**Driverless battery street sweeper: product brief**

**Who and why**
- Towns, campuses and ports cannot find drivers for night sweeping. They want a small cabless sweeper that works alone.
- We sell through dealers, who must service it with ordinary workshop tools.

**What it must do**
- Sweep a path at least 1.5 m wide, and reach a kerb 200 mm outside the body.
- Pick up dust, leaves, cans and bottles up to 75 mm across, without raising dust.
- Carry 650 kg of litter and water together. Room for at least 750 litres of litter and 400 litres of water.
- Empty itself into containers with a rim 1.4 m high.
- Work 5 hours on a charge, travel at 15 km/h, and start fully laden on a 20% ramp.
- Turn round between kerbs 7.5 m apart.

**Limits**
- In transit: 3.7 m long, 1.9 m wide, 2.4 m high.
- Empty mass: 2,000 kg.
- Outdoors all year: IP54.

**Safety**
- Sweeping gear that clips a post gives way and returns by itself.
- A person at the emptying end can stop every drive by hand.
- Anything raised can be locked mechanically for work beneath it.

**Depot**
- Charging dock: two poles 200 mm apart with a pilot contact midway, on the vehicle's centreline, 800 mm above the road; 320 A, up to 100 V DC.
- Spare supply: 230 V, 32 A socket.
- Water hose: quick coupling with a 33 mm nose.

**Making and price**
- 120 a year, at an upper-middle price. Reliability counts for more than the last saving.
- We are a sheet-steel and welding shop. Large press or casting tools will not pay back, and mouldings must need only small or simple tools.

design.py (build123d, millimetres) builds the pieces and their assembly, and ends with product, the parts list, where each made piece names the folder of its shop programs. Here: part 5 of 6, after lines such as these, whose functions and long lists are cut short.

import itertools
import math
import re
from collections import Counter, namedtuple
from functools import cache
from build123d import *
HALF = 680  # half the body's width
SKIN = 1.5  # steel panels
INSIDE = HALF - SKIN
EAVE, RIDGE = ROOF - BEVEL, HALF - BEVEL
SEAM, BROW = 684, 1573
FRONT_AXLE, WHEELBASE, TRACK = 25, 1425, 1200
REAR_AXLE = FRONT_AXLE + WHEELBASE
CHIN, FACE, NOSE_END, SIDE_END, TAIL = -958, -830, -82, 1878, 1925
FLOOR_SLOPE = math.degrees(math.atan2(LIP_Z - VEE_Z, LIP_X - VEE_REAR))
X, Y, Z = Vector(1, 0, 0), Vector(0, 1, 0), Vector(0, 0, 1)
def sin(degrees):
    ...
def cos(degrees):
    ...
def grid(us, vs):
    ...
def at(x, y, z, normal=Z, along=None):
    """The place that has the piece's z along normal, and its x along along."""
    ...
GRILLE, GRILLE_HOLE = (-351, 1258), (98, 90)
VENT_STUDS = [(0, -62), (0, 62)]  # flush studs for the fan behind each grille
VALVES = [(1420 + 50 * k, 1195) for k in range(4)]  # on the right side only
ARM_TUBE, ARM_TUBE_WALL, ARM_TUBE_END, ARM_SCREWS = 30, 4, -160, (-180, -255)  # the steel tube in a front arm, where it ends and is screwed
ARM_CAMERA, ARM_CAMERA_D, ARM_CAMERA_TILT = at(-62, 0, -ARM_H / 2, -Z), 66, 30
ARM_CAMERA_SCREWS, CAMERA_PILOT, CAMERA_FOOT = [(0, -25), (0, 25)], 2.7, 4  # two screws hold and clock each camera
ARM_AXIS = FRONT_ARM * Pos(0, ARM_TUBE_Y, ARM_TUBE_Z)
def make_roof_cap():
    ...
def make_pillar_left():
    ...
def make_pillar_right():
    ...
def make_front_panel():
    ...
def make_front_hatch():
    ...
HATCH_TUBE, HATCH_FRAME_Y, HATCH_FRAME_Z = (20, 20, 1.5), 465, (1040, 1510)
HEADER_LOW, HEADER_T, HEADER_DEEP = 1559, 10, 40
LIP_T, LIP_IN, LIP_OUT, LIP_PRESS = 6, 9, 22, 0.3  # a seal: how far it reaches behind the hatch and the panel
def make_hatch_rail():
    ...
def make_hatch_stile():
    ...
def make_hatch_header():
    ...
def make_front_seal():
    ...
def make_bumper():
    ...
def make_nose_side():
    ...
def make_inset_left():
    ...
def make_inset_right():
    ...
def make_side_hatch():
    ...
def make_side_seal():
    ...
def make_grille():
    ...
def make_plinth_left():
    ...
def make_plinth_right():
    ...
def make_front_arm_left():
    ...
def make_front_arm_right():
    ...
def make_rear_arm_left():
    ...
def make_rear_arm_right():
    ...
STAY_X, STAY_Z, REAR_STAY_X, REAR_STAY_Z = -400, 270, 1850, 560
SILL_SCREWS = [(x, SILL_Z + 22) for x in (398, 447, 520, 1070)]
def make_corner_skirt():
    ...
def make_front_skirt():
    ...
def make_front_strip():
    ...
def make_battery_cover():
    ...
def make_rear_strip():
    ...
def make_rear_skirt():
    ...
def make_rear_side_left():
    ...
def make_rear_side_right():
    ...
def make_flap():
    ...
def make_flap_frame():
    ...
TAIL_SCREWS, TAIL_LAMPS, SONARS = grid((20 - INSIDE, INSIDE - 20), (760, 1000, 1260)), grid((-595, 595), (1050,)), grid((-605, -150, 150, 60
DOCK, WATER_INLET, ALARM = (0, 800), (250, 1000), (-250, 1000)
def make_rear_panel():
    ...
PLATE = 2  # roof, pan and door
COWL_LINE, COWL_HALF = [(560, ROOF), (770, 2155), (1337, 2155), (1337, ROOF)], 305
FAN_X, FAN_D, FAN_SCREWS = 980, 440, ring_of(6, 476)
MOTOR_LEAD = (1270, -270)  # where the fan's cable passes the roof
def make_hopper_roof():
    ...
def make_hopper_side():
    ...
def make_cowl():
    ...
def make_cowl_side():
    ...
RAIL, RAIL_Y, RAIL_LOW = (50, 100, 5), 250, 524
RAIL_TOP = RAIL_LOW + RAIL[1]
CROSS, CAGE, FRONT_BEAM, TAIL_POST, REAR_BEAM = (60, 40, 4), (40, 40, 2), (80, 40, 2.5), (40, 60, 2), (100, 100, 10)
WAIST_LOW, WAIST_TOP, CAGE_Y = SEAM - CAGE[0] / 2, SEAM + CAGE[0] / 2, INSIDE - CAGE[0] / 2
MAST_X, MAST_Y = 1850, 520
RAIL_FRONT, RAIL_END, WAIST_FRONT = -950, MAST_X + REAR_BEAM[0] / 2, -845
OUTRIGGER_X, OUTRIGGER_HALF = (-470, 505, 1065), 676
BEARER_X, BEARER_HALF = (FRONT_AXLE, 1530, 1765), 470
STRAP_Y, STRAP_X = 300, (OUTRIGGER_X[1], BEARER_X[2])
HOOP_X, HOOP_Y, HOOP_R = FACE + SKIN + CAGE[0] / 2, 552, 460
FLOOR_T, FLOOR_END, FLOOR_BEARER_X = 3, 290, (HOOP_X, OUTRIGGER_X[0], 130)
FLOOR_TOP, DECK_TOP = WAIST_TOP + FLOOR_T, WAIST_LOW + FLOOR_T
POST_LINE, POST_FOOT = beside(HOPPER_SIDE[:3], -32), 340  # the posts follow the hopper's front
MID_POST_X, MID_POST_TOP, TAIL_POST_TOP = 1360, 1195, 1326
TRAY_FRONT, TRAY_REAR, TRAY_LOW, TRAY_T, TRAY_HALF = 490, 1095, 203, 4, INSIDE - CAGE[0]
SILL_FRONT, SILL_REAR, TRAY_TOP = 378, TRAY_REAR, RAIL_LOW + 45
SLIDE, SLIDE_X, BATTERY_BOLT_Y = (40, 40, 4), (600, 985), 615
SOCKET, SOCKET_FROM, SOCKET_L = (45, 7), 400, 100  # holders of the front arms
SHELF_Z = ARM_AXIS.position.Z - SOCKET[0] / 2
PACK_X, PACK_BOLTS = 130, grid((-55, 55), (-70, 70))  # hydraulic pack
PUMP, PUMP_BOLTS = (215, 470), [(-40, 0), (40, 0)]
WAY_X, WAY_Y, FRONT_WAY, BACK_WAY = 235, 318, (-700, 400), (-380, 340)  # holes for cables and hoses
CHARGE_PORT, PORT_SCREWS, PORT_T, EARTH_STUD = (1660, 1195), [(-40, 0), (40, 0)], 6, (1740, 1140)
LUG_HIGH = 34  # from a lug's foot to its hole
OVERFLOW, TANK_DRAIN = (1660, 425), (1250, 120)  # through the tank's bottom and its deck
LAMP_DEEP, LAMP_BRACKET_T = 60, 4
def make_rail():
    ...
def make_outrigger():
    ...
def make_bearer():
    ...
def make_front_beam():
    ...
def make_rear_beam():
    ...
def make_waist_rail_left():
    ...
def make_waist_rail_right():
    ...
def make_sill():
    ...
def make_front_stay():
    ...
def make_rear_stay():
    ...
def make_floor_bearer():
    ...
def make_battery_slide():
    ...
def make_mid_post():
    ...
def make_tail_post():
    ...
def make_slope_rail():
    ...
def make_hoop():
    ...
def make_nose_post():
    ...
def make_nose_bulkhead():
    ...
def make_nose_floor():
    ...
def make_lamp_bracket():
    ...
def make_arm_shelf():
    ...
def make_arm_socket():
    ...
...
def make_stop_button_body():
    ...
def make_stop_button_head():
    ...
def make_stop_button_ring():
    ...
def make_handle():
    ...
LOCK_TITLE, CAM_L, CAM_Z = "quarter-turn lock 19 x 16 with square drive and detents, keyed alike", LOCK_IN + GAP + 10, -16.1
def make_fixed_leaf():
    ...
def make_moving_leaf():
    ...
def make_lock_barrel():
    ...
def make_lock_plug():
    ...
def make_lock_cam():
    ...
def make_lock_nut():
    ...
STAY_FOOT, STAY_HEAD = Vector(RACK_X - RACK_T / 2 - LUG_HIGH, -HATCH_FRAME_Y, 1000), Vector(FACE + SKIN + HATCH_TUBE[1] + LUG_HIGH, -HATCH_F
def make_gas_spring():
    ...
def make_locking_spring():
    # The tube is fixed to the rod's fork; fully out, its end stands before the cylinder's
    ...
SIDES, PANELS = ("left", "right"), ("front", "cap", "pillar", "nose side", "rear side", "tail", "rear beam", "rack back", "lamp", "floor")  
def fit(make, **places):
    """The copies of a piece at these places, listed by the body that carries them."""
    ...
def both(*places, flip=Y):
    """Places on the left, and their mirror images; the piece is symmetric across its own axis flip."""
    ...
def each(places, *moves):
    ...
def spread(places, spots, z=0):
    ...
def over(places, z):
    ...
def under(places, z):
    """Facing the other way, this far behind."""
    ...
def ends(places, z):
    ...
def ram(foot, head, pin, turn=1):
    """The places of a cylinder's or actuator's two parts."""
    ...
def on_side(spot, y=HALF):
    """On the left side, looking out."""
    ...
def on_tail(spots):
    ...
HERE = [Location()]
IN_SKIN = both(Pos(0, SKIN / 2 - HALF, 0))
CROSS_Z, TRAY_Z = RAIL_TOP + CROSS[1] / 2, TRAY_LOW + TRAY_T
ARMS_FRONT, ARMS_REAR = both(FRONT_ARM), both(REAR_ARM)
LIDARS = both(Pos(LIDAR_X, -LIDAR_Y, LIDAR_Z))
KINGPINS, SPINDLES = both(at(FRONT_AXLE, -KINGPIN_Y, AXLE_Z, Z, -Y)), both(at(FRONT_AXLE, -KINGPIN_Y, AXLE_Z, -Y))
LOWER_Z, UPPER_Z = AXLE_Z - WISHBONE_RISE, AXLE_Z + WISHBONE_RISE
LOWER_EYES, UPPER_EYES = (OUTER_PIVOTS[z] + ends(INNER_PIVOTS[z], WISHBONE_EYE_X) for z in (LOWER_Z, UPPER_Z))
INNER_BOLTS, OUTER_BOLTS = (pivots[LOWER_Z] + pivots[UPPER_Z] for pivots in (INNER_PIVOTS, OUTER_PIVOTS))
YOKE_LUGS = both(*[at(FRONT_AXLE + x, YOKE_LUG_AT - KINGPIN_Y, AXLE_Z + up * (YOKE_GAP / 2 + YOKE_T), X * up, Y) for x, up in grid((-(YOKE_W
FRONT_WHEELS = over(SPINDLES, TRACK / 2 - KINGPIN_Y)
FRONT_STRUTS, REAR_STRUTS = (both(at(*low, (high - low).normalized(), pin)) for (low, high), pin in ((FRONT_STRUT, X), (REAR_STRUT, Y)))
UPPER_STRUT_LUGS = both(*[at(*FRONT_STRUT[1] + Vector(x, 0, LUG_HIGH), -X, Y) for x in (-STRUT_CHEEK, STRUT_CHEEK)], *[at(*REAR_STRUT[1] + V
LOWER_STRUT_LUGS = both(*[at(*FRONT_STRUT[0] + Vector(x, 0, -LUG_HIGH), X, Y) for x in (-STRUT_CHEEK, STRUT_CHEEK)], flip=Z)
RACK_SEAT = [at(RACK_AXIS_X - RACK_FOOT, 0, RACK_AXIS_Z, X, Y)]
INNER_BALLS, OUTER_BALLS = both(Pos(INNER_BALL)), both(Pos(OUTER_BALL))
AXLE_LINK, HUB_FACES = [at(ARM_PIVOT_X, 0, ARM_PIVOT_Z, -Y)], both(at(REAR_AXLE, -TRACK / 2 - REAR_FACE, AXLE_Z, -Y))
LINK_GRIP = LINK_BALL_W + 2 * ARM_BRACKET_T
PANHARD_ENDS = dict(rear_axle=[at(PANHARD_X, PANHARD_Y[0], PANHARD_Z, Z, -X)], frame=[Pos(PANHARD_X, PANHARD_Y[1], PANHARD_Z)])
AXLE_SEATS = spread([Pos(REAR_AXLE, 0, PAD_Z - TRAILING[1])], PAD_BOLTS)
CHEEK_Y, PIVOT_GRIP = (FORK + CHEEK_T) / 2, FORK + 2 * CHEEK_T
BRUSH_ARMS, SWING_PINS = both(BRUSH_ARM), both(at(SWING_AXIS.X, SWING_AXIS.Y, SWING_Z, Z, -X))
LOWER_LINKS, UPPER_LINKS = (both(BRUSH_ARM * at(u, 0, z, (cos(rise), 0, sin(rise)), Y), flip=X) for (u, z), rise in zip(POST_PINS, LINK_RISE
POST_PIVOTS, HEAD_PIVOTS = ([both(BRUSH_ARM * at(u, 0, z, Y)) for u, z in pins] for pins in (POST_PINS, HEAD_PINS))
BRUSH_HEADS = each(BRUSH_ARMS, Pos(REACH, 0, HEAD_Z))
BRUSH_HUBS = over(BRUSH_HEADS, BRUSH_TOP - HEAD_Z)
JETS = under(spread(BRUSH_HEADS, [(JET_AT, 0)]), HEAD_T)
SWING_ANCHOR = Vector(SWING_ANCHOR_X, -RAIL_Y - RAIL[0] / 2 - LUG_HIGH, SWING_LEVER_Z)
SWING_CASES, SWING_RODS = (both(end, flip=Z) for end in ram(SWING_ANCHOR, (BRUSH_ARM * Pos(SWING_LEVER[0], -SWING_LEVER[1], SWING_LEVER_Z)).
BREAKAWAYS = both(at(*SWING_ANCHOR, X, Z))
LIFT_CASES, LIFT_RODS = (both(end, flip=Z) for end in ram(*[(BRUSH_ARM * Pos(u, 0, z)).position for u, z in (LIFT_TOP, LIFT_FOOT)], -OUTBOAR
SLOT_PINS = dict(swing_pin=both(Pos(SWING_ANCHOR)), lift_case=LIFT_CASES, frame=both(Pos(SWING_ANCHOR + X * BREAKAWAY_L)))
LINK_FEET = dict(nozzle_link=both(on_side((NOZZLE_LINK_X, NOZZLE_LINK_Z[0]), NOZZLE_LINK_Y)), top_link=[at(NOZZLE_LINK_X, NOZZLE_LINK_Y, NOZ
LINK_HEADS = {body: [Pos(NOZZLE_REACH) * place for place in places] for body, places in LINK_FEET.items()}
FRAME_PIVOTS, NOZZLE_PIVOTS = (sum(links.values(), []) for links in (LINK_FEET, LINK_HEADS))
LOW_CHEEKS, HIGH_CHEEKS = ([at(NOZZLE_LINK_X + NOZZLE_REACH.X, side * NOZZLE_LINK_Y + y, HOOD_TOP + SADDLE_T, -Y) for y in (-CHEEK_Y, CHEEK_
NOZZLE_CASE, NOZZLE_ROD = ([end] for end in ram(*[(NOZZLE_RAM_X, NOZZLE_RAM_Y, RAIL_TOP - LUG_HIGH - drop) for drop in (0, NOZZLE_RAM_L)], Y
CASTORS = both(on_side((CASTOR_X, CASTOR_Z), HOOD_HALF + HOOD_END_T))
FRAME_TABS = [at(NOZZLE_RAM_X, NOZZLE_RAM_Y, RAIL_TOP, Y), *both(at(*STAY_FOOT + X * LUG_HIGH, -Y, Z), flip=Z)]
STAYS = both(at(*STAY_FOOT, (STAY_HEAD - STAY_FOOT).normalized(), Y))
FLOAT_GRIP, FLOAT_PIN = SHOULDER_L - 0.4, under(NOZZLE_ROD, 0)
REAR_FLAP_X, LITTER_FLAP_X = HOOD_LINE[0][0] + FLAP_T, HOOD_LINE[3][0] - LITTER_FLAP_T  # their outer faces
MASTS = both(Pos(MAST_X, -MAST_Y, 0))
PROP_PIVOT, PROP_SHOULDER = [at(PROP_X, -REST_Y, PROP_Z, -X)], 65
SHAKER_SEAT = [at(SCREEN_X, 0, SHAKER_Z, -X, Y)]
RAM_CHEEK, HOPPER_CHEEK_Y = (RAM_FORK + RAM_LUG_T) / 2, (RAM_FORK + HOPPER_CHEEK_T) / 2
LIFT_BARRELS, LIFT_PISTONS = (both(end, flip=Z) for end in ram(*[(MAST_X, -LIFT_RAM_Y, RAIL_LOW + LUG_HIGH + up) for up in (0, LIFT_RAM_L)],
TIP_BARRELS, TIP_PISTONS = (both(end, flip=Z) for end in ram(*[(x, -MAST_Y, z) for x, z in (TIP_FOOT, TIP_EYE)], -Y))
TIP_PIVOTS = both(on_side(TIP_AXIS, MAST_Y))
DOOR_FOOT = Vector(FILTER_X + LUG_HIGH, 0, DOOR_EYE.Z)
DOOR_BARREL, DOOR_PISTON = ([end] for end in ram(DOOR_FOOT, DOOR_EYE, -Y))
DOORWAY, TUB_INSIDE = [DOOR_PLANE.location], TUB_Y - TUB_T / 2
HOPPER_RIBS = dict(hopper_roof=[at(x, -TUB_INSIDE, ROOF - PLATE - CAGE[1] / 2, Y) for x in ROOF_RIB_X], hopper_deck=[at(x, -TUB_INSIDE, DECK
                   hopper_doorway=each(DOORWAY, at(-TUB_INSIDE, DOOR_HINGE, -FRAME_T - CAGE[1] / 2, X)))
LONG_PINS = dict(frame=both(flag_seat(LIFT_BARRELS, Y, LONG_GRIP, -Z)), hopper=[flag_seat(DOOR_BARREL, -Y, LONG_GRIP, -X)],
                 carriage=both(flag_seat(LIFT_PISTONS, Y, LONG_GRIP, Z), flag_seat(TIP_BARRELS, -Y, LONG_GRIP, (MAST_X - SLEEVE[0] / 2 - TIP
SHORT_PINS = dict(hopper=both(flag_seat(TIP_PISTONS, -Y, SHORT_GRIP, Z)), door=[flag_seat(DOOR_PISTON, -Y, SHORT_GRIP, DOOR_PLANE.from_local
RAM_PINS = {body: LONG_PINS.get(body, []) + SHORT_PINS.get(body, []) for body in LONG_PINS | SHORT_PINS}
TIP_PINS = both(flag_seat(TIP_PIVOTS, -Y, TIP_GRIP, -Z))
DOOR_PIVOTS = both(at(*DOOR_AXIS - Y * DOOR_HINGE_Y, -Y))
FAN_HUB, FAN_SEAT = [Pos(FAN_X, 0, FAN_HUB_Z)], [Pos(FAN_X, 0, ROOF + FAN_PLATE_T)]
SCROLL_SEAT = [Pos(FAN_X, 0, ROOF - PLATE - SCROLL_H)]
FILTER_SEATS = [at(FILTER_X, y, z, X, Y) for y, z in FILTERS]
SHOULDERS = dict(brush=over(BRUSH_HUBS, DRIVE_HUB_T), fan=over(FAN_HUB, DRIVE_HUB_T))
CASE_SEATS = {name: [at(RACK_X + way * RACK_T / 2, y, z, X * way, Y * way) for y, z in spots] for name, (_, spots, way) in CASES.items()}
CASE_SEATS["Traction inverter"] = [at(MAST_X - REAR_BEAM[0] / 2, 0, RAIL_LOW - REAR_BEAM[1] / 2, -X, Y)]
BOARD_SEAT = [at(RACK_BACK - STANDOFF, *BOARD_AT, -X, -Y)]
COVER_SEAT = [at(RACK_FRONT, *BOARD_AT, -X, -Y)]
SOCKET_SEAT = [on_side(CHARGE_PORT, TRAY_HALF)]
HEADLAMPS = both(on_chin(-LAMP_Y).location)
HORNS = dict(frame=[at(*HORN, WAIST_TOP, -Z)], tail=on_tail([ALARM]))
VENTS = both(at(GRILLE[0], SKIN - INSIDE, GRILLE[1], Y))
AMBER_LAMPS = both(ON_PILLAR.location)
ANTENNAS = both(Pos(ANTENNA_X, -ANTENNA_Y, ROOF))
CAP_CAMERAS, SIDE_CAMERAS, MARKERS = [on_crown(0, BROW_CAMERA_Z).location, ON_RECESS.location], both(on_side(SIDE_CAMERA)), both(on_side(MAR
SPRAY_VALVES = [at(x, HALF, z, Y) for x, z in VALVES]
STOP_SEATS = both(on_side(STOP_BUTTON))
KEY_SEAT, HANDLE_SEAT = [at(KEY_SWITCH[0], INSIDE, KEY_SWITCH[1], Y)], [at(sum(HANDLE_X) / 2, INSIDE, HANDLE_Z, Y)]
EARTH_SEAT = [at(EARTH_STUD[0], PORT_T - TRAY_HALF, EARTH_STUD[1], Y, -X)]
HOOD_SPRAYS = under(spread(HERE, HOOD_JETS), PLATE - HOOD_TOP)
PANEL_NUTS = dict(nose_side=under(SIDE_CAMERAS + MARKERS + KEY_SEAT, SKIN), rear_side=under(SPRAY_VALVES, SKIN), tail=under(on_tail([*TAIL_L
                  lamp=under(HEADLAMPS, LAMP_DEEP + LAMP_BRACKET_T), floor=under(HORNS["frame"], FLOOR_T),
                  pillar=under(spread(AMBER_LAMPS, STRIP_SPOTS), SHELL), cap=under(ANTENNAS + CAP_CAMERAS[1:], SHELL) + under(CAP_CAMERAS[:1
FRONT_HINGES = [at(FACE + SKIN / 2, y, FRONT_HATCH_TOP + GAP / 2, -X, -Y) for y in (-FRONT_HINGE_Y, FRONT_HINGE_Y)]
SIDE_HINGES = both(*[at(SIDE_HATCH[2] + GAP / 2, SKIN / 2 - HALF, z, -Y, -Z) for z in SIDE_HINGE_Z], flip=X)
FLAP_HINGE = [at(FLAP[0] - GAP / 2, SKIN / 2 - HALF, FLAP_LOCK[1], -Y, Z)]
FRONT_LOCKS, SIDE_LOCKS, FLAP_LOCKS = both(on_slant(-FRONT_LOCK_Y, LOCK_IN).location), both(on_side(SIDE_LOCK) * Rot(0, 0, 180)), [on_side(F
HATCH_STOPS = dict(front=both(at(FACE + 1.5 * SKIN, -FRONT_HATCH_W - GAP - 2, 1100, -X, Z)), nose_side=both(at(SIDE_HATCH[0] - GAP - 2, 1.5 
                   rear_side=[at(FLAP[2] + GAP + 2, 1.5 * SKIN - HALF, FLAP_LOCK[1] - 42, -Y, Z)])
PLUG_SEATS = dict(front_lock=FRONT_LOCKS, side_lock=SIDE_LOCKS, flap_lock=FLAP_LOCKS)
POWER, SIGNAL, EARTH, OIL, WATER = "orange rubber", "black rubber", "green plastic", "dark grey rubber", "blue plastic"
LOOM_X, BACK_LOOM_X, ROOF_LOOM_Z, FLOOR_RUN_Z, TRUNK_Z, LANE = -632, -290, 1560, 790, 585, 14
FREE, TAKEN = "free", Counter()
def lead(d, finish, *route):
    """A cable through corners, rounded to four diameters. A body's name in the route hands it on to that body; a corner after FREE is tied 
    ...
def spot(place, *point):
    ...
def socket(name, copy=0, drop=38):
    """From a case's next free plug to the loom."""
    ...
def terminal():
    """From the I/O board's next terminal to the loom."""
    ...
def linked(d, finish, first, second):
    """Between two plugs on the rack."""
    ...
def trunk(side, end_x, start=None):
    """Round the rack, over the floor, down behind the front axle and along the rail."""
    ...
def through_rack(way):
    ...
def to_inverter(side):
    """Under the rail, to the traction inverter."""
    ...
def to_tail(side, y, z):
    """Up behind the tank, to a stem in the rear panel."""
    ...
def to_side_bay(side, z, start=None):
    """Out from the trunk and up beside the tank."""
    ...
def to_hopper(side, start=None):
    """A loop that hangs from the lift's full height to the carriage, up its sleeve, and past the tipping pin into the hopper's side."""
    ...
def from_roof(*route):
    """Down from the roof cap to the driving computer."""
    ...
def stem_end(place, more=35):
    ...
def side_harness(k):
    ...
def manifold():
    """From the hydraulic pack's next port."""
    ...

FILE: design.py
def harness():
    cables = [
        *[lead(17, POWER, *socket("Power box", drop=56), *run, (680, run[-1].Y, BATTERY_LOW + BATTERY_H + 8)) for side in SIDES for run in [trunk(side, 560)]],
        lead(6, SIGNAL, *socket("Vehicle controller"), *(run := trunk("right", 780)), (780, run[-1].Y, BATTERY_LOW + BATTERY_H)),
        lead(6, SIGNAL, (900, 370, BATTERY_LOW + BATTERY_H), (900, 370, 545), (1400, 335, 545), (1830, 325, 545), (1830, 325, 700), (1840, *DOCK), (TAIL - STEM_L, *DOCK)),
        *[lead(13, POWER, *socket("Power box", drop=50), *to_inverter("left")) for _ in "+-"],
        lead(6, SIGNAL, *socket("Vehicle controller"), *to_inverter("left")),
        *[lead(d, finish, *socket("Traction inverter", drop=66)[:2], FREE, (1480, y, 595), "rear axle", (REAR_AXLE + MOTOR_AT[0], y, 460), (REAR_AXLE + MOTOR_AT[0], y, AXLE_Z + MOTOR_AT[1] + MOTOR_D / 2))
          for d, finish, y in ((12, POWER, 20), (12, POWER, 50), (12, POWER, 80), (7, SIGNAL, 120))],
        *[linked(11, POWER, socket("Power box"), socket("Fan inverter")) for _ in "+-"], linked(8, POWER, socket("Power box"), socket("Converter")), linked(6, SIGNAL, socket("Power box"), socket("Safety relay")),
        lead(22, POWER, *socket("Fan inverter", drop=69), *to_hopper("left"), (FAN_WAY[0], -600, FAN_WAY[1]), (*MOTOR_LEAD, FAN_WAY[1]), (*MOTOR_LEAD, 2085), (FAN_X + FAN_MOTOR_D / 2 * cos(43), -FAN_MOTOR_D / 2 * sin(43), 2085)),
        lead(12, POWER, *socket("Power box", drop=46), *through_rack(1)[::-1], (-100, -200, 790), (PACK_X - 62, -200, FLOOR_TOP + 80)),
        *[lead(11, POWER, *socket("Charger"), *through_rack(0), *socket("Power box")[::-1]) for _ in "+-"], lead(6, SIGNAL, *socket("Charger"), *through_rack(0), *socket("Vehicle controller")[::-1]),
        lead(13, POWER, *socket("Backup battery", drop=46), *through_rack(0), *socket("Converter")[::-1]),
        lead(14, POWER, *socket("Charger", drop=46), *to_side_bay("left", 1000, "back"), (1400, -620, 1080), spot(SOCKET_SEAT[0], 0, -115, -30), spot(SOCKET_SEAT[0], 0, -25, -30)),
        lead(4, EARTH, *[spot(SOCKET_SEAT[0], 12, 0, z) for z in (-45, -75)], spot(EARTH_SEAT[0], 52, 0, 70), spot(EARTH_SEAT[0], 52, 0, 3.2), spot(EARTH_SEAT[0], 22, 0, 3.2)),
        lead(6, SIGNAL, *socket("Vehicle controller"), (-690, 560, 930), (-330, 560, 930), (-60, 55, 890), (PACK_X - 70, 55, 890)),
        *[linked(6, SIGNAL, socket("Converter"), end) for end in (socket("Driving computer"), socket("Vehicle controller"), socket("Safety relay"))],
        linked(13, SIGNAL, socket("Converter", drop=46), socket("Drive contactor", drop=46)), linked(7, SIGNAL, socket("Drive contactor"), terminal()), linked(6, SIGNAL, socket("Safety relay"), socket("Drive contactor")),
        *[linked(6, SIGNAL, socket("Vehicle controller"), end) for end in (socket("Driving computer"), terminal(), socket("Fan inverter"), socket("Safety relay"))],
        linked(6, SIGNAL, socket("Fan inverter"), socket("Brush driver")), linked(6, SIGNAL, socket("Brush driver"), socket("Brush driver", 1)),
        lead(7, SIGNAL, *socket("Brake unit"), *through_rack(1), *socket("Converter")[::-1]), lead(6, SIGNAL, *socket("Brake unit"), *through_rack(0), *socket("Vehicle controller")[::-1]),
        *[lead(d, SIGNAL, *socket(name), *trunk("right", 0)[:-2], (WAY_X, WAY_Y, 480), (RACK_AXIS_X + 10, 130, 470 - 2 * d), (RACK_AXIS_X + 10, 44, 470 - 2 * d)) for d, name in ((10, "Drive contactor"), (6, "Vehicle controller"))],
        lead(5, SIGNAL, *socket("Converter"), (-640, 580, 850), *stem_end(KEY_SEAT[0], 70)[::-1]),
        lead(5, SIGNAL, *socket("Vehicle controller"), (-760, 0, 900), *stem_end(HORNS["frame"][0], 60)[::-1]), lead(5, SIGNAL, *socket("Vehicle controller"), *to_tail("left", *ALARM)),
        lead(5, SIGNAL, *socket("Vehicle controller"), *trunk("left", 0)[:-2], (320, -WAY_Y, FLOOR_RUN_Z), (440, *TANK_GAUGE), (TANK_FRONT - 40, *TANK_GAUGE)),
        lead(6, SIGNAL, *terminal(), *trunk("left", 0)[:-2], (WAY_X, -WAY_Y, 470), FREE, (DUCT_X - 70, NOZZLE_RAM_Y - 60, 350), "nozzle case", spot(NOZZLE_CASE[0], 180, 42, 0), spot(NOZZLE_CASE[0], 137, 42, 0)),
        lead(8, SIGNAL, *terminal(), (-690, 560, 900), (-330, 560, 900), (-60, 0, 880), (PACK_X - 70, 0, 880)), lead(6, SIGNAL, *terminal(), (-690, 590, 860), (-60, 590, 860), (20, PUMP[1], 764), (PUMP[0] - 110, PUMP[1], 764)),
        from_roof(*stem_end(CAP_CAMERAS[0], 50)), from_roof(*stem_end(CAP_CAMERAS[1], 30), (-520, 0, 1845)),
        lead(6, OIL, *socket("Brake unit"), *trunk("right", 1300, "back"), (1300, 345, 520), FREE, (1290, 335, 310), "rear axle", (REAR_AXLE, 320, 420), (REAR_AXLE, 320, AXLE_Z + 34)),
        *[lead(10 if finish == OIL else 5, finish, *manifold(), *to_hopper("right", "pack"), (x, 600, z), (x, 120, z), FREE, (DOOR_FOOT.X + along, 0, z + 20), "door barrel", spot(DOOR_BARREL[0], along, up, 0))
          for (x, z), (finish, along, up) in zip(DOOR_WAYS, ((OIL, PORT_X, 32), (OIL, PORT_X + 20, 32), (SIGNAL, SENSOR_X, 20)))],
        *[lead(6, SIGNAL, *terminal(), *to_hopper("right"), (x, 600, z), (x, 70, z), (SCREEN_X - 42, 70, SHAKER_Z), (SCREEN_X - 42, 30, SHAKER_Z)) for x, z in DOOR_WAYS[3:]],
        lead(18, WATER, (TAIL - STEM_L, *WATER_INLET), (TANK_REAR + 24, *TANK_INLET)),
        lead(18, WATER, (TANK_FRONT - 24, *TANK_OUTLET), (440, *TANK_OUTLET), (350, PUMP[1], 764), (PUMP[0] + 60, PUMP[1], 764)),
        lead(8, WATER, (PUMP[0] + 35, PUMP[1] + 42, 764), (PUMP[0] + 35, 560, 764), (560, 560, 780), (680, 630, 780), (1300, 630, 1080), (VALVES[0][0], 620, 1140), *stem_end(SPRAY_VALVES[0], 40)[::-1]),
        *[lead(8, WATER, *stem_end(SPRAY_VALVES[a], out), *stem_end(SPRAY_VALVES[b], out)[::-1]) for a, b, out in ((0, 2, 36), (0, 3, 48), (3, 1, 60))],  # the supply goes on from valve to valve
    ]
    for side_y, (near, far) in ((-1, SONARS[1::-1]), (1, SONARS[2:])):  # the tail's loom goes on from sensor to sensor and to the lamp
        lamp = TAIL_LAMPS[side_y > 0]
        inside = lambda yz, x=TAIL - STEM_L: (x, *yz)
        cables += [lead(5, SIGNAL, inside(near), inside(near, 1884), (1884, near[0], 650), (1912, side_y * 330, 650), (1912, side_y * 585, 680), (1882, far[0], 680), inside(far, 1882), inside(far)),
                   lead(5, SIGNAL, inside(far), inside(far, 1882), inside(lamp, 1882), inside(lamp))]
    return cables + side_harness(0) + side_harness(1)


if __name__ == "__main__":
    assembly = Compound(children=[
        # Chassis and cage
        *fit(make_rail, frame=both(at(RAIL_FRONT, -RAIL_Y, RAIL_LOW + RAIL[1] / 2, X), flip=X)),  # Rail
        *fit(make_outrigger, frame=[at(x, -OUTRIGGER_HALF, CROSS_Z, Y) for x in OUTRIGGER_X]),  # Outrigger
        *fit(make_bearer, frame=[at(x, -BEARER_HALF, CROSS_Z, Y) for x in BEARER_X]),  # Bearer
        *fit(make_front_beam, frame=[at(CHIN + SKIN + FRONT_BEAM[1] / 2, RIDGE - 18, WAIST_LOW, -Y, -Z)]),  # Front beam
        *fit(make_rear_beam, frame=[at(MAST_X, OUTRIGGER_HALF, RAIL_LOW - REAR_BEAM[1] / 2, -Y, -Z)]),  # Rear beam
        *fit(make_waist_rail_left, frame=[at(WAIST_FRONT, -CAGE_Y, SEAM, X, -Z)]),  # Waist rail left
        *fit(make_waist_rail_right, frame=[at(WAIST_FRONT, CAGE_Y, SEAM, X, -Z)]),  # Waist rail right
        *fit(make_sill, frame=both(at(SILL_FRONT, -CAGE_Y, SILL_SCREWS[0][1], X, -Z), flip=X)),  # Sill
        *fit(make_front_stay, frame=both(Pos(STAY_X, -CAGE_Y, STAY_Z - 25), flip=X)),  # Front stay
        *fit(make_rear_stay, frame=both(Pos(REAR_STAY_X, -CAGE_Y, RAIL_LOW), flip=X)),  # Rear stay
        *fit(make_floor_bearer, frame=[at(x, -TRAY_HALF, SEAM, Y) for x in FLOOR_BEARER_X]),  # Floor bearer
        *fit(make_battery_tray, frame=HERE),  # Battery tray
        *fit(make_battery_slide, frame=[at(x, -TRAY_HALF, TRAY_Z + SLIDE[1] / 2, Y) for x in SLIDE_X]),  # Battery slide
        *fit(make_mid_post, frame=both(Pos(MID_POST_X, -CAGE_Y, WAIST_TOP))),  # Mid post
        *fit(make_tail_post, frame=both(at(TAIL - SKIN - TAIL_POST[1] / 2, -CAGE_Y, WAIST_TOP, Z, Y), flip=X)),  # Tail post
        *fit(make_slope_rail, frame=both(at(POST_FOOT + CAGE[0] / 2, -CAGE_Y, 800, (cos(FLOOR_SLOPE), 0, sin(FLOOR_SLOPE)), (sin(FLOOR_SLOPE), 0, -cos(FLOOR_SLOPE))))),  # Slope rail
        *fit(make_hoop, frame=both(Pos(0, -HOOP_Y, 0))),  # Hoop
        *fit(make_nose_post, frame=both(Pos(0, -CAGE_Y, 0))),  # Nose post
        *fit(make_nose_bulkhead, frame=HERE),  # Nose bulkhead
        *fit(make_nose_floor, frame=[Pos(0, 0, WAIST_TOP + FLOOR_T / 2)]),  # Nose floor
        *fit(make_tank_deck, frame=[Pos(0, 0, WAIST_LOW + FLOOR_T / 2)]),  # Tank deck
        *fit(make_mudguard, frame=both(*[Pos(x, -TRACK / 2, 0) for x in (FRONT_AXLE, REAR_AXLE)])),  # Mudguard
        *fit(make_spray_liner, frame=both(on_side((REAR_AXLE + MUDGUARD_HALF - MUDGUARD_R, WAIST_LOW - MUDGUARD_R), TRACK / 2), flip=Z)),  # Spray liner
        *fit(make_arm_shelf, frame=[Pos(0, 0, SHELF_Z - 2)]),  # Arm shelf
        *fit(make_arm_socket, frame=both(ARM_AXIS * at(-SOCKET_FROM, 0, 0, -X, -Z), flip=X)),  # Arm socket
        *fit(make_port_bracket, frame=[Pos(0, PORT_T / 2 - TRAY_HALF, 0)]),  # Port bracket
        *fit(make_electronics_rack, frame=HERE),  # Electronics rack
        *fit(make_axle_bulkhead, frame=[at(FRONT_AXLE + way * (BULKHEAD_X + BULKHEAD_T / 2), 0, 0, X) for way in (-1, 1)]),  # Axle bulkhead
        *fit(make_axle_gusset, frame=both(Pos(FRONT_AXLE - BULKHEAD_X - BULKHEAD_T, -GUSSET_Y, 0))),  # Axle gusset
        *fit(make_belly_plate, frame=[Pos(FRONT_AXLE, 0, BULKHEAD_LOW + GUSSET_T / 2)]),  # Belly plate
        *fit(make_link_lug, frame=[at(NOZZLE_LINK_X - LUG_HIGH, place.position.Y + y, place.position.Z, Y, Z) for place in FRAME_PIVOTS for y in (-CHEEK_Y, CHEEK_Y)]),  # Link lug
        *fit(make_arm_bracket, frame=both(Pos(0, (ARM_BRACKET_T - LINK_GRIP) / 2, 0))),  # Arm bracket
        *fit(make_panhard_hanger, frame=[Pos(PANHARD_X + PANHARD_TAB, PANHARD_Y[1], PAD_Z + STEER_ARM_T)]),  # Panhard hanger
        *fit(make_lamp_bracket, frame=[at(lamp.position.X + LAMP_DEEP + LAMP_BRACKET_T / 2, lamp.position.Y, FLOOR_TOP, X) for lamp in HEADLAMPS]),  # Lamp bracket
        *fit(make_brush_hanger, frame=both(at(SWING_AXIS.X + YOKE_BACK + YOKE_T + HANGER[0] / 2, SWING_AXIS.Y, RAIL_TOP, -Z))),  # Brush hanger
        *fit(make_nozzle_bridge, frame=[Pos(DUCT_X, 0, RAIL_TOP + BRIDGE_T / 2)]),  # Nozzle bridge
        *fit(make_duct, frame=[Pos(DUCT_X, 0, DUCT_LOW)]),  # Duct
        *fit(make_duct_flange, frame=[Pos(DUCT_X, 0, DUCT_TOP + FLANGE_T / 2)]),  # Duct flange
        *fit(make_duct_seal, frame=[Pos(DUCT_X, 0, DUCT_TOP + FLANGE_T + SEAL_T / 2)]),  # Duct seal
        *fit(make_rest_post, frame=both(Pos(REST_X, -REST_Y, WAIST_LOW))),  # Rest post
        *fit(make_rest_cap, frame=both(Pos(REST_X, -REST_Y, PAN_Z - BUFFER_H - 3))),  # Rest cap
        *fit(make_hopper_buffer, frame=both(Pos(REST_X, -REST_Y, PAN_Z - BUFFER_H))),  # Hopper buffer
        *fit(make_prop_stop, frame=[Pos(0, (REST_POST[1] + PROP_STOP_T) / 2 - REST_Y, 0)]),  # Prop stop
        *fit(make_prop, prop=[at(PROP_X, -REST_Y, PROP_Z, Y)]),  # Prop
        *fit(make_prop_washer, frame=ends(PROP_PIVOT, PROP[0] / 2 + 0.2)),  # Prop washer
        *fit(make_mast_gusset, frame=both(Pos(MAST_X - REAR_BEAM[0] / 2, -MAST_GUSSET_Y, RAIL_LOW))),  # Mast gusset
        *fit(make_mast_post, frame=over(MASTS, RAIL_LOW)),  # Mast post
        # Front corners and steering
        *fit(make_lower_wishbone, lower_wishbone=both(Pos(FRONT_AXLE, -WISHBONE_OUT, LOWER_Z), flip=X)),  # Lower wishbone
        *fit(make_upper_wishbone, upper_wishbone=both(Pos(FRONT_AXLE, -WISHBONE_OUT, UPPER_Z), flip=X)),  # Upper wishbone
        *fit(make_eye, lower_wishbone=LOWER_EYES, upper_wishbone=UPPER_EYES),  # Eye
        *fit(make_inner_sleeve, frame=INNER_BOLTS),  # Inner sleeve
        *fit(make_outer_sleeve, yoke=OUTER_BOLTS),  # Outer sleeve
        *fit(make_pivot_bush, lower_link=POST_PIVOTS[0] + HEAD_PIVOTS[0], upper_link=POST_PIVOTS[1] + HEAD_PIVOTS[1], door=DOOR_PIVOTS, **{body: LINK_FEET[body] + LINK_HEADS[body] for body in LINK_FEET}),  # Pivot bush
        *fit(make_strut_lug, frame=UPPER_STRUT_LUGS, lower_wishbone=LOWER_STRUT_LUGS),  # Strut lug
        *fit(make_front_strut, frame=FRONT_STRUTS),  # Front strut
        *fit(make_rear_strut, frame=REAR_STRUTS),  # Rear strut
        *fit(make_yoke, yoke=KINGPINS, frame=SWING_PINS),  # Yoke
        *fit(make_yoke_lug, yoke=YOKE_LUGS),  # Yoke lug
        *fit(make_knuckle_block, knuckle=KINGPINS),  # Knuckle block
        *fit(make_block_bush, knuckle=ends(KINGPINS, BLOCK_L / 2), brush_post=ends(SWING_PINS, BLOCK_L / 2), lower_wishbone=ends(LOWER_EYES, EYE_L / 2), upper_wishbone=ends(UPPER_EYES, EYE_L / 2)),  # Block bush
        *fit(make_stub_axle, knuckle=SPINDLES),  # Stub axle
        *fit(make_steering_arm, knuckle=both(at(FRONT_AXLE, -KINGPIN_Y, RACK_AXIS_Z, -Z), flip=Z)),  # Steering arm
        *fit(make_caliper_plate, knuckle=over(SPINDLES, CALIPER_SEAT - 5)),  # Caliper plate
        *fit(make_caliper, knuckle=over(SPINDLES, CALIPER_SEAT)),  # Caliper
        *fit(make_front_hub, front_wheel=SPINDLES),  # Front hub
        *fit(make_inner_bearing_cup, front_wheel=under(SPINDLES, -INNER_SEAT - INNER_BEARING[2])),  # Inner bearing cup
        *fit(make_inner_bearing_cone, knuckle=under(SPINDLES, -INNER_SEAT - INNER_BEARING[2])),  # Inner bearing cone
        *fit(make_outer_bearing_cup, front_wheel=over(SPINDLES, OUTER_SEAT)),  # Outer bearing cup
        *fit(make_outer_bearing_cone, knuckle=over(SPINDLES, OUTER_SEAT)),  # Outer bearing cone
        *fit(make_bearing_spacer, knuckle=SPINDLES),  # Bearing spacer
        *fit(make_hub_seal, front_wheel=over(SPINDLES, HUB_IN + 1.5)),  # Hub seal
        *fit(make_axle_washer, knuckle=over(SPINDLES, OUTER_SEAT + OUTER_BEARING[2])),  # Axle washer
        *fit(make_axle_nut, knuckle=over(SPINDLES, OUTER_SEAT + OUTER_BEARING[2] + 3)),  # Axle nut
        *fit(make_hub_cap, front_wheel=over(SPINDLES, HUB_END)),  # Hub cap
        *fit(make_brake_disc, front_wheel=over(SPINDLES, HUB_IN - DISC_T / 2)),  # Brake disc
        *fit(make_front_wheel, front_wheel=FRONT_WHEELS),  # Front wheel
        *fit(make_tyre, front_wheel=FRONT_WHEELS, rear_wheel=over(HUB_FACES, -REAR_FACE)),  # Tyre
        *fit(make_steering_housing, frame=RACK_SEAT),  # Steering housing
        *fit(make_steering_bar, rack=[Pos(RACK_AXIS_X, 0, RACK_AXIS_Z)]),  # Steering bar
        *fit(make_tie_rod, tie_rod=both(ram(INNER_BALL, OUTER_BALL, Z)[0])),  # Tie rod
        *fit(make_ball_stud, rack=INNER_BALLS, knuckle=OUTER_BALLS),  # Ball stud
        # Rear axle
        *fit(make_link_eye, rear_axle=AXLE_LINK),  # Link eye
        *fit(make_link_ball, frame=AXLE_LINK),  # Link ball
        *fit(make_arm_beam, rear_axle=[at(ARM_FRONT - ARM_BEAM[0] / 2, -ARM_BEAM_HALF, ARM_PIVOT_Z, Y)]),  # Arm beam
        *fit(make_trailing_arm_left, rear_axle=[at(ARM_FRONT, -RAIL_Y, ARM_PIVOT_Z, X)]),  # Trailing arm left
        *fit(make_trailing_arm_right, rear_axle=[at(ARM_FRONT, RAIL_Y, ARM_PIVOT_Z, X)]),  # Trailing arm right
        *fit(make_panhard_tab, **{body: over(end, -BALL_RISE - STEER_ARM_T / 2) for body, end in PANHARD_ENDS.items()}),  # Panhard tab
        *fit(make_panhard_rod, panhard_rod=[at(PANHARD_X, PANHARD_Y[0], PANHARD_Z, Z, Y)]),  # Panhard rod
        *fit(make_panhard_stud, **PANHARD_ENDS),  # Panhard stud
        *fit(make_crush_sleeve, rear_axle=AXLE_SEATS),  # Crush sleeve
        *fit(make_axle_housing, rear_axle=[Pos(REAR_AXLE, 0, AXLE_Z)]),  # Axle housing
        *fit(make_half_shaft, rear_wheel=HUB_FACES),  # Half shaft
        *fit(make_rear_wheel, rear_wheel=over(HUB_FACES, -REAR_FACE)),  # Rear wheel
        # Brushes
        *fit(make_pivot_block, brush_post=over(BRUSH_ARMS, SWING_Z)),  # Pivot block
        *fit(make_post_cheek, brush_post=spread(BRUSH_ARMS, [(0, -CHEEK_Y), (0, CHEEK_Y)])),  # Post cheek
        *fit(make_lift_tab, upper_link=each(UPPER_LINKS, at(0, LINK[1] / 2, LINK_TAB, -X, Z))),  # Lift tab
        *fit(make_swing_lever, brush_post=both(BRUSH_ARM * at(20, -PIVOT_GRIP / 2, SWING_LEVER_Z, -Z), flip=Z)),  # Swing lever
        *fit(make_swing_anchor, frame=both(*[Pos(SWING_ANCHOR + Z * z) for z in (-CHEEK_Y, CHEEK_Y)], flip=Z)),  # Swing anchor
        *fit(make_breakaway_tube, frame=BREAKAWAYS),  # Breakaway tube
        *fit(make_breakaway_rod, swing_pin=BREAKAWAYS),  # Breakaway rod
        *fit(make_pin_spacer, **{body: ends(places, ACTUATOR_FORK / 2 + 0.1) for body, places in SLOT_PINS.items()}),  # Pin spacer
        *fit(make_brush_link, lower_link=LOWER_LINKS, upper_link=UPPER_LINKS),  # Brush link
        *fit(make_actuator_tab, frame=FRAME_TABS, front_hatch=both(at(*STAY_HEAD - X * LUG_HIGH, Y, Z), flip=Z)),  # Actuator tab
        *fit(make_head_cheek, brush_head=spread(BRUSH_ARMS, [(0, -CHEEK_Y), (0, CHEEK_Y)])),  # Head cheek
        *fit(make_head_plate, brush_head=over(BRUSH_HEADS, -HEAD_T / 2)),  # Head plate
        *fit(make_guard_ring, brush_head=over(BRUSH_HEADS, -HEAD_T - GUARD_ROD / 2)),  # Guard ring
        *fit(make_water_jet, brush_head=JETS, nozzle=HOOD_SPRAYS),  # Water jet
        *fit(make_brush_motor, brush_head=BRUSH_HEADS),  # Brush motor
        *fit(make_brush_motor_shaft, brush=SHOULDERS["brush"]),  # Brush motor shaft
        *fit(make_key, **SHOULDERS),  # Key
        *fit(make_drive_hub, brush=BRUSH_HUBS),  # Drive hub
        *fit(make_shaft_washer, **{body: under(places, DRIVE_HUB_L) for body, places in SHOULDERS.items()}),  # Shaft washer
        *fit(make_brush, brush=BRUSH_HUBS),  # Brush
        *fit(make_actuator_case, swing_case=SWING_CASES, lift_case=LIFT_CASES, nozzle_case=NOZZLE_CASE),  # Actuator case
        *fit(make_actuator_rod, swing_rod=SWING_RODS, lift_rod=LIFT_RODS, nozzle_rod=NOZZLE_ROD),  # Actuator rod
        # Nozzle
        *fit(make_nozzle_hood, nozzle=HERE),  # Nozzle hood
        *fit(make_nozzle_end, nozzle=both(Pos(0, -HOOD_HALF - HOOD_END_T / 2, 0))),  # Nozzle end
        *fit(make_throat, nozzle=[Pos(DUCT_X, 0, HOOD_TOP)]),  # Throat
        *fit(make_suction_hose, frame=[Pos(DUCT_X, 0, HOSE_LOW)]),  # Suction hose
        *fit(make_hose_cuff, nozzle=[Pos(DUCT_X, 0, HOSE_LOW - CUFF)], frame=[Pos(DUCT_X, 0, DUCT_LOW)]),  # Hose cuff
        *fit(make_hose_clip, nozzle=[at(DUCT_X, 0, HOSE_LOW - CUFF / 2, Z, -X)], frame=[at(DUCT_X, 0, DUCT_LOW + CUFF / 2, Z, -X)]),  # Hose clip
        *fit(make_nozzle_link, **{body: [at(*place.position, NOZZLE_REACH.normalized(), Y) for place in places] for body, places in LINK_FEET.items()}),  # Nozzle link
        *fit(make_low_cheek, nozzle=LOW_CHEEKS),  # Low cheek
        *fit(make_high_cheek, nozzle=HIGH_CHEEKS),  # High cheek
        *fit(make_nozzle_saddle, nozzle=[at(DUCT_X, 0, HOOD_TOP + SADDLE_T / 2, Z, X * way) for way in (-1, 1)]),  # Nozzle saddle
        *fit(make_nozzle_tab, nozzle=[at(NOZZLE_RAM_X, NOZZLE_RAM_Y + way * (FLOAT_GRIP - TAB_T) / 2, HOOD_TOP + SADDLE_T, -Y) for way in (-1, 1)]),  # Nozzle tab

        *fit(make_nozzle_flap, nozzle=[Pos(REAR_FLAP_X - FLAP_T / 2, 0, 0)]),  # Nozzle flap
        *fit(make_litter_flap, nozzle=[Pos(LITTER_FLAP_X + LITTER_FLAP_T / 2, 0, 0)]),  # Litter flap
        *fit(make_flap_strip, nozzle=[Pos(REAR_FLAP_X + PLATE / 2, 0, 0), Pos(LITTER_FLAP_X - PLATE / 2, 0, LITTER_SCREWS[0][1] - FLAP_SCREWS[0][1])]),  # Flap strip
        *fit(make_nozzle_wheel, nozzle_wheel=CASTORS),  # Nozzle wheel
        *fit(shoulder_screw("Wheel screw", PIVOT, SHOULDER_L), nozzle=CASTORS),  # Wheel screw
        # Battery, water, oil and electronics
        *fit(make_battery, frame=[Pos(0, 0, BATTERY_LOW)]),  # Battery
        *fit(make_water_tank, frame=HERE),  # Water tank
        *fit(make_tank_stop, frame=both(*[Pos(x, -TANK_HALF - 2.8, DECK_TOP) for x in (700, 1300)])),  # Tank stop
        *fit(make_tank_strap, frame=both(Pos(0, -STRAP_Y, 0))),  # Tank strap
        *fit(make_tank_fitting, frame=[at(TANK_FRONT, *TANK_OUTLET, -X), at(TANK_REAR, *TANK_INLET, X)]),  # Tank fitting
        *fit(make_standpipe, frame=[Pos(*OVERFLOW, STANDPIPE_Z[0])]),  # Standpipe
        *fit(make_tank_drain, frame=[at(*TANK_DRAIN, DECK_TOP, -Z)]),  # Tank drain
        *fit(make_level_sensor, frame=[at(TANK_FRONT, *TANK_GAUGE, -X)]),  # Level sensor
        *fit(make_water_pump, frame=[Pos(*PUMP, FLOOR_TOP)]),  # Water pump
        *fit(make_hydraulic_pack, frame=[Pos(PACK_X, 0, FLOOR_TOP)]),  # Hydraulic pack
        *fit(case("Driving computer"), frame=CASE_SEATS["Driving computer"]),  # Driving computer
        *fit(case("Vehicle controller"), frame=CASE_SEATS["Vehicle controller"]),  # Vehicle controller
        *fit(case("Safety relay"), frame=CASE_SEATS["Safety relay"]),  # Safety relay
        *fit(case("Fan inverter"), frame=CASE_SEATS["Fan inverter"]),  # Fan inverter
        *fit(case("Brush driver"), frame=CASE_SEATS["Brush driver"]),  # Brush driver
        *fit(case("Power box"), frame=CASE_SEATS["Power box"]),  # Power box
        *fit(case("Converter"), frame=CASE_SEATS["Converter"]),  # Converter
        *fit(case("Drive contactor"), frame=CASE_SEATS["Drive contactor"]),  # Drive contactor
        *fit(case("Charger"), frame=CASE_SEATS["Charger"]),  # Charger
        *fit(case("Backup battery"), frame=CASE_SEATS["Backup battery"]),  # Backup battery
        *fit(case("Brake unit"), frame=CASE_SEATS["Brake unit"]),  # Brake unit
        *fit(case("Traction inverter"), frame=CASE_SEATS["Traction inverter"]),  # Traction inverter
        *fit(make_standoff, frame=spread(BOARD_SEAT, BOARD_HOLES, -STANDOFF)),  # Standoff
        *fit(make_io_board, frame=BOARD_SEAT),  # Io board
        *fit(make_board_cover, frame=COVER_SEAT),  # Board cover
        *fit(make_charging_socket, frame=SOCKET_SEAT),  # Charging socket
        # Carriage and cylinders
        *fit(make_head_bush, frame=over(MASTS[:1], POST_TOP)),  # Head bush
        *fit(make_floating_head_bush, frame=over(MASTS[1:], POST_TOP)),  # Floating head bush
        *fit(make_foot_bush, carriage=over(MASTS[:1], SLEEVE_LOW)),  # Foot bush
        *fit(make_floating_foot_bush, carriage=over(MASTS[1:], SLEEVE_LOW)),  # Floating foot bush
        *fit(make_mast_bolt_guide, frame=on_tail(MAST_BOLTS)),  # Mast bolt guide
        *fit(make_mast_bolt, mast_bolt=on_tail(MAST_BOLTS)),  # Mast bolt
        *fit(make_mast_sleeve, carriage=over(MASTS, SLEEVE_LOW)),  # Mast sleeve
        *fit(make_carriage_beam, carriage=[at(MAST_X, SLEEVE[0] / 2 - MAST_Y, CARRIAGE_BEAM_LOW + CARRIAGE_BEAM[1] / 2, Y)]),  # Carriage beam
        *fit(make_ram_lug, frame=both(*[at(MAST_X, y - LIFT_RAM_Y, RAIL_LOW, -Y) for y in (-RAM_CHEEK, RAM_CHEEK)], flip=Z), carriage=both(*[at(MAST_X, y - LIFT_RAM_Y, CARRIAGE_BEAM_LOW, Y) for y in (-RAM_CHEEK, RAM_CHEEK)], flip=Z)),  # Ram lug
        *fit(make_tip_bracket, carriage=both(*[at(MAST_X - SLEEVE[0] / 2, y - MAST_Y, TIP_FOOT[1] - BRACKET_LEAN, -Y, Z) for y in (-RAM_CHEEK, RAM_CHEEK)], flip=Z)),  # Tip bracket
        *fit(make_pivot_ear, carriage=both(*[at(MAST_X, way * (SLEEVE[0] + EAR_T) / 2 - MAST_Y, CARRIAGE_BEAM_LOW + CARRIAGE_BEAM[1] + 8, -Y) for way in (-1, 1)], flip=Z)),  # Pivot ear
        *fit(make_cylinder_barrel, mast_barrel=LIFT_BARRELS, tip_barrel=TIP_BARRELS),  # Cylinder barrel
        *fit(make_cylinder_rod, mast_rod=LIFT_PISTONS, tip_rod=TIP_PISTONS),  # Cylinder rod
        *fit(make_long_ram_pin, **LONG_PINS),  # Long ram pin
        *fit(make_short_ram_pin, **SHORT_PINS),  # Short ram pin
        *fit(make_ram_pin_flag, **{body: over(places, FLAG_T / 2) for body, places in RAM_PINS.items()}),  # Ram pin flag
        *fit(make_tip_pin, carriage=TIP_PINS),  # Tip pin
        *fit(make_tip_pin_flag, carriage=over(TIP_PINS, FLAG_T / 2)),  # Tip pin flag
        # Hopper, fan and door
        *fit(make_hopper_pan, hopper=HERE),  # Hopper pan
        *fit(make_hopper_roof, hopper=HERE),  # Hopper roof
        *fit(make_hopper_side, hopper=IN_SKIN),  # Hopper side
        *fit(make_tub_wall_left, hopper=[Pos(0, -TUB_Y, 0)]),  # Tub wall left
        *fit(make_tub_wall_right, hopper=[Pos(0, TUB_Y, 0)]),  # Tub wall right
        *fit(make_hopper_rib, **HOPPER_RIBS),  # Hopper rib
        *fit(make_rest_rib, hopper=both(at((REST_X + PROP_X) / 2, -INSIDE, PAN_Z + PAN_T + REST_RIB[1] / 2, Y))),  # Rest rib
        *fit(make_sill_ramp, hopper=[ramp_plane()[0].offset(-SKIN / 2).location]),  # Sill ramp
        *fit(make_door_frame, hopper=DOORWAY),  # Door frame
        *fit(make_hopper_cheek, hopper=both(*[Pos(0, y - MAST_Y, 0) for y in (-HOPPER_CHEEK_Y, HOPPER_CHEEK_Y)])),  # Hopper cheek
        *fit(make_pivot_boss, hopper=TIP_PIVOTS),  # Pivot boss
        *fit(make_tip_bush, hopper=ends(TIP_PIVOTS, BOSS_L / 2)),  # Tip bush
        *fit(make_riser, hopper=[Pos(DUCT_X, 0, PAN_Z + PAN_T)]),  # Riser
        *fit(make_deflector, hopper=HERE),  # Deflector
        *fit(make_filter_deck, hopper=[Pos(0, 0, DECK_Z + SKIN / 2)]),  # Filter deck
        *fit(make_filter_wall, hopper=[Pos(FILTER_X, 0, 0)]),  # Filter wall
        *fit(make_screen_header, hopper=[Pos(SCREEN_X + SKIN / 2, 0, 0)]),  # Screen header
        *fit(make_filter_rod, hopper=over(FILTER_SEATS, 400 - FILTER_T)),  # Filter rod
        *fit(make_filter_cartridge, hopper=FILTER_SEATS),  # Filter cartridge
        *fit(make_leaf_screen, hopper=[Pos(SCREEN_X, 0, 0)]),  # Leaf screen
        *fit(make_filter_shaker, hopper=SHAKER_SEAT),  # Filter shaker
        *fit(make_wing_nut, hopper=over(FILTER_SEATS, FILTER_L + SKIN)),  # Wing nut
        *fit(make_fan_scroll, hopper=SCROLL_SEAT),  # Fan scroll
        *fit(make_inlet_plate, hopper=over(SCROLL_SEAT, -PLATE / 2)),  # Inlet plate
        *fit(make_inlet_ring, hopper=SCROLL_SEAT),  # Inlet ring
        *fit(make_fan_plate, hopper=over(FAN_SEAT, -FAN_PLATE_T / 2)),  # Fan plate
        *fit(make_fan_motor, hopper=FAN_SEAT),  # Fan motor
        *fit(make_fan_motor_shaft, fan=SHOULDERS["fan"]),  # Fan motor shaft
        *fit(make_impeller, fan=FAN_HUB),  # Impeller
        *fit(make_cowl, hopper=HERE),  # Cowl
        *fit(make_cowl_side, hopper=both(Pos(0, SKIN / 2 - COWL_HALF, 0))),  # Cowl side
        *fit(make_hinge_lug, hopper=each(DOORWAY, *[at(y + cheek, DOOR_HINGE, 0, X) for y, cheek in grid((-DOOR_HINGE_Y, DOOR_HINGE_Y), (-CHEEK_Y, CHEEK_Y))])),  # Hinge lug
        *fit(make_door_ram_lug, hopper=[at(FILTER_X, y, DOOR_EYE.Z, Y, Z) for y in (-RAM_CHEEK, RAM_CHEEK)]),  # Door ram lug
        *fit(make_hopper_door, door=over(DOORWAY, DOOR_OFF)),  # Hopper door
        *fit(make_door_seal, door=over(DOORWAY, DOOR_OFF)),  # Door seal
        *fit(make_door_plug, door=spread(DOORWAY, [(0, HAND_HOLE_AT)], DOOR_OFF + PLATE)),  # Door plug
        *fit(make_door_rib, door=each(DOORWAY, at(-MOUTH_HALF - 30, DOOR_RIB_AT, DOOR_OFF + PLATE + DOOR_RIB[1] / 2, X))),  # Door rib
        *fit(make_horn_rib, door=each(DOORWAY, at(STILE[0] / 2 - DOOR_HINGE_Y, DOOR_HORN_AT, DOOR_OFF + PLATE + HORN_RIB[1] / 2, X))),  # Horn rib
        *fit(make_door_stile, door=each(DOORWAY, *[at(y, DOOR_RIB_AT + DOOR_RIB[0] / 2, DOOR_OFF + PLATE + STILE[1] / 2, Y, -X) for y in (-DOOR_HINGE_Y, DOOR_HINGE_Y)])),  # Door stile
        *fit(make_door_eye, door=DOOR_PIVOTS),  # Door eye
        *fit(make_door_horn, door=each(DOORWAY, *[at(y, DOOR_HORN_AT, DOOR_OFF, -X) for y in (-HOPPER_CHEEK_Y, HOPPER_CHEEK_Y)])),  # Door horn
        *fit(make_door_cylinder_barrel, door_barrel=DOOR_BARREL),  # Door cylinder barrel
        *fit(make_door_cylinder_rod, door_rod=DOOR_PISTON),  # Door cylinder rod
        # Body panels
        *fit(make_roof_cap, frame=HERE),  # Roof cap
        *fit(make_pillar_left, frame=HERE),  # Pillar left
        *fit(make_pillar_right, frame=HERE),  # Pillar right
        *fit(make_front_panel, frame=HERE),  # Front panel
        *fit(make_front_hatch, front_hatch=HERE),  # Front hatch
        *fit(make_hatch_rail, front_hatch=[at(FACE + SKIN + HATCH_TUBE[1] / 2, -HATCH_FRAME_Y - HATCH_TUBE[0] / 2, z, Y) for z in HATCH_FRAME_Z]),  # Hatch rail
        *fit(make_hatch_stile, front_hatch=both(Pos(FACE + SKIN + HATCH_TUBE[1] / 2, -HATCH_FRAME_Y, HATCH_FRAME_Z[0] + HATCH_TUBE[0] / 2))),  # Hatch stile
        *fit(make_hatch_header, front=[Pos(FACE + SKIN, 0, HEADER_LOW)]),  # Hatch header
        *fit(make_front_seal, front=HERE),  # Front seal
        *fit(make_side_seal, nose_side=both(Pos(0, LIP_T / 2 - LIP_PRESS - INSIDE, 0))),  # Side seal
        *fit(make_bumper, frame=HERE),  # Bumper
        *fit(make_nose_side, frame=IN_SKIN),  # Nose side
        *fit(make_inset_left, frame=[Pos(0, SKIN / 2 - INSIDE, 0)]),  # Inset left
        *fit(make_inset_right, frame=[Pos(0, INSIDE - SKIN / 2, 0)]),  # Inset right
        *fit(make_grille, frame=both(on_side(GRILLE, INSIDE), flip=X)),  # Grille
        *fit(make_vent_fan, nose_side=VENTS),  # Vent fan
        *fit(make_vent_stud, nose_side=spread(VENTS, VENT_STUDS, -SKIN)),  # Vent stud
        *fit(make_vent_nut, nose_side=spread(VENTS, VENT_STUDS, VENT_EAR)),  # Vent nut
        *fit(make_side_hatch, side_hatch=IN_SKIN),  # Side hatch
        *fit(make_corner_skirt, frame=IN_SKIN),  # Corner skirt
        *fit(make_front_skirt, frame=IN_SKIN),  # Front skirt
        *fit(make_front_strip, frame=IN_SKIN),  # Front strip
        *fit(make_battery_cover, frame=IN_SKIN),  # Battery cover
        *fit(make_rear_strip, frame=IN_SKIN),  # Rear strip
        *fit(make_rear_skirt, frame=IN_SKIN),  # Rear skirt
        *fit(make_rear_side_left, frame=IN_SKIN[:1]),  # Rear side left
        *fit(make_rear_side_right, frame=IN_SKIN[1:]),  # Rear side right
        *fit(make_flap, flap=IN_SKIN[:1]),  # Flap
        *fit(make_flap_frame, rear_side=[Pos(0, -HALF - SKIN / 2, 0)]),  # Flap frame
        *fit(make_rear_panel, frame=HERE),  # Rear panel
        *fit(make_hatch_stop, **HATCH_STOPS),  # Hatch stop
        *fit(make_fixed_leaf, front=FRONT_HINGES, nose_side=SIDE_HINGES, rear_side=FLAP_HINGE),  # Fixed leaf
        *fit(make_moving_leaf, front_hatch=FRONT_HINGES, side_hatch=SIDE_HINGES, flap=FLAP_HINGE),  # Moving leaf
        *fit(make_lock_barrel, front_hatch=FRONT_LOCKS, side_hatch=SIDE_LOCKS, flap=FLAP_LOCKS),  # Lock barrel
        *fit(make_lock_plug, **PLUG_SEATS),  # Lock plug
        *fit(make_lock_cam, **PLUG_SEATS),  # Lock cam
        *fit(fastener("Cam screw", "ISO4762 M4x8"), **{body: under(places, 2 - CAM_Z) for body, places in PLUG_SEATS.items()}),  # Cam screw
        *fit(make_lock_nut, front_hatch=under(FRONT_LOCKS, SKIN), side_hatch=under(SIDE_LOCKS, SKIN), flap=under(FLAP_LOCKS, SKIN)),  # Lock nut
        *fit(make_locking_spring, frame=STAYS[:1]),  # Locking spring
        *fit(make_gas_spring, frame=STAYS[1:]),  # Gas spring
        *fit(make_handle, frame=HANDLE_SEAT),  # Handle
        # Sensors and lamps
        *fit(make_front_arm_left, frame=ARMS_FRONT[:1]),  # Front arm left
        *fit(make_front_arm_right, frame=ARMS_FRONT[1:]),  # Front arm right
        *fit(make_rear_arm_left, hopper=ARMS_REAR[:1]),  # Rear arm left
        *fit(make_rear_arm_right, hopper=ARMS_REAR[1:]),  # Rear arm right
        *fit(make_arm_tube, frame=both(ARM_AXIS * at(ARM_TUBE_END, 0, 0, -X, -Y), flip=X)),  # Arm tube
        *fit(make_arm_camera, frame=each(ARMS_FRONT, ARM_CAMERA), hopper=each(ARMS_REAR, ARM_CAMERA)),  # Arm camera
        *fit(make_camera_screw, **{body: spread(each(arms, ARM_CAMERA), ARM_CAMERA_SCREWS, CAMERA_FOOT) for body, arms in dict(frame=ARMS_FRONT, hopper=ARMS_REAR).items()}),  # Camera screw
        *fit(make_plinth_left, frame=HERE),  # Plinth left
        *fit(make_plinth_right, frame=HERE),  # Plinth right
        *fit(make_lidar, frame=LIDARS),  # Lidar
        *fit(make_antenna, frame=ANTENNAS),  # Antenna
        *fit(make_camera, cap=CAP_CAMERAS, nose_side=SIDE_CAMERAS),  # Camera
        *fit(make_headlamp, frame=HEADLAMPS),  # Headlamp
        *fit(make_headlamp_ring, frame=HEADLAMPS),  # Headlamp ring
        *fit(make_amber_lamp, frame=AMBER_LAMPS),  # Amber lamp
        *fit(make_marker_lamp, frame=MARKERS),  # Marker lamp
        *fit(make_tail_lamp, frame=each(on_tail(TAIL_LAMPS), Rot(0, 0, 90))),  # Tail lamp
        *fit(make_sonar, frame=on_tail(SONARS)),  # Sonar
        *fit(make_horn, **HORNS),  # Horn
        *fit(make_dock_contacts, frame=on_tail([DOCK])),  # Dock contacts
        *fit(make_water_inlet, frame=on_tail([WATER_INLET])),  # Water inlet
        *fit(make_spray_valve, frame=SPRAY_VALVES),  # Spray valve
        *fit(make_key_switch, frame=KEY_SEAT),  # Key switch
        *fit(make_stop_button_body, frame=STOP_SEATS),  # Stop button body
        *fit(make_stop_button_head, stop_button=STOP_SEATS),  # Stop button head
        *fit(make_stop_button_ring, frame=under(STOP_SEATS, SKIN)),  # Stop button ring
        # Bolts, screws and nuts
        *fit(make_panel_nut, **PANEL_NUTS),  # Panel nut
        *fit(pivot_bolt("Wishbone bolt", PIVOT, 200), frame=over(INNER_BOLTS, BULKHEAD_X + BULKHEAD_T)),  # Wishbone bolt
        *fit(fastener("Wishbone nut", "ISO7040 M12"), frame=under(INNER_BOLTS, BULKHEAD_X + BULKHEAD_T), yoke=under(OUTER_BOLTS, YOKE_W / 2)),  # Wishbone nut
        *fit(pivot_bolt("Yoke bolt", PIVOT, 90), yoke=over(OUTER_BOLTS, YOKE_W / 2)),  # Yoke bolt
        *fit(shoulder_screw("Kingpin", KINGPIN, KINGPIN_L), yoke=over(KINGPINS, -KINGPIN_L / 2), frame=under(SWING_PINS, -KINGPIN_L / 2)),  # Kingpin
        *fit(fastener("Kingpin nut", "ISO7040 M16"), yoke=under(KINGPINS, KINGPIN_L / 2), frame=over(SWING_PINS, KINGPIN_L / 2)),  # Kingpin nut
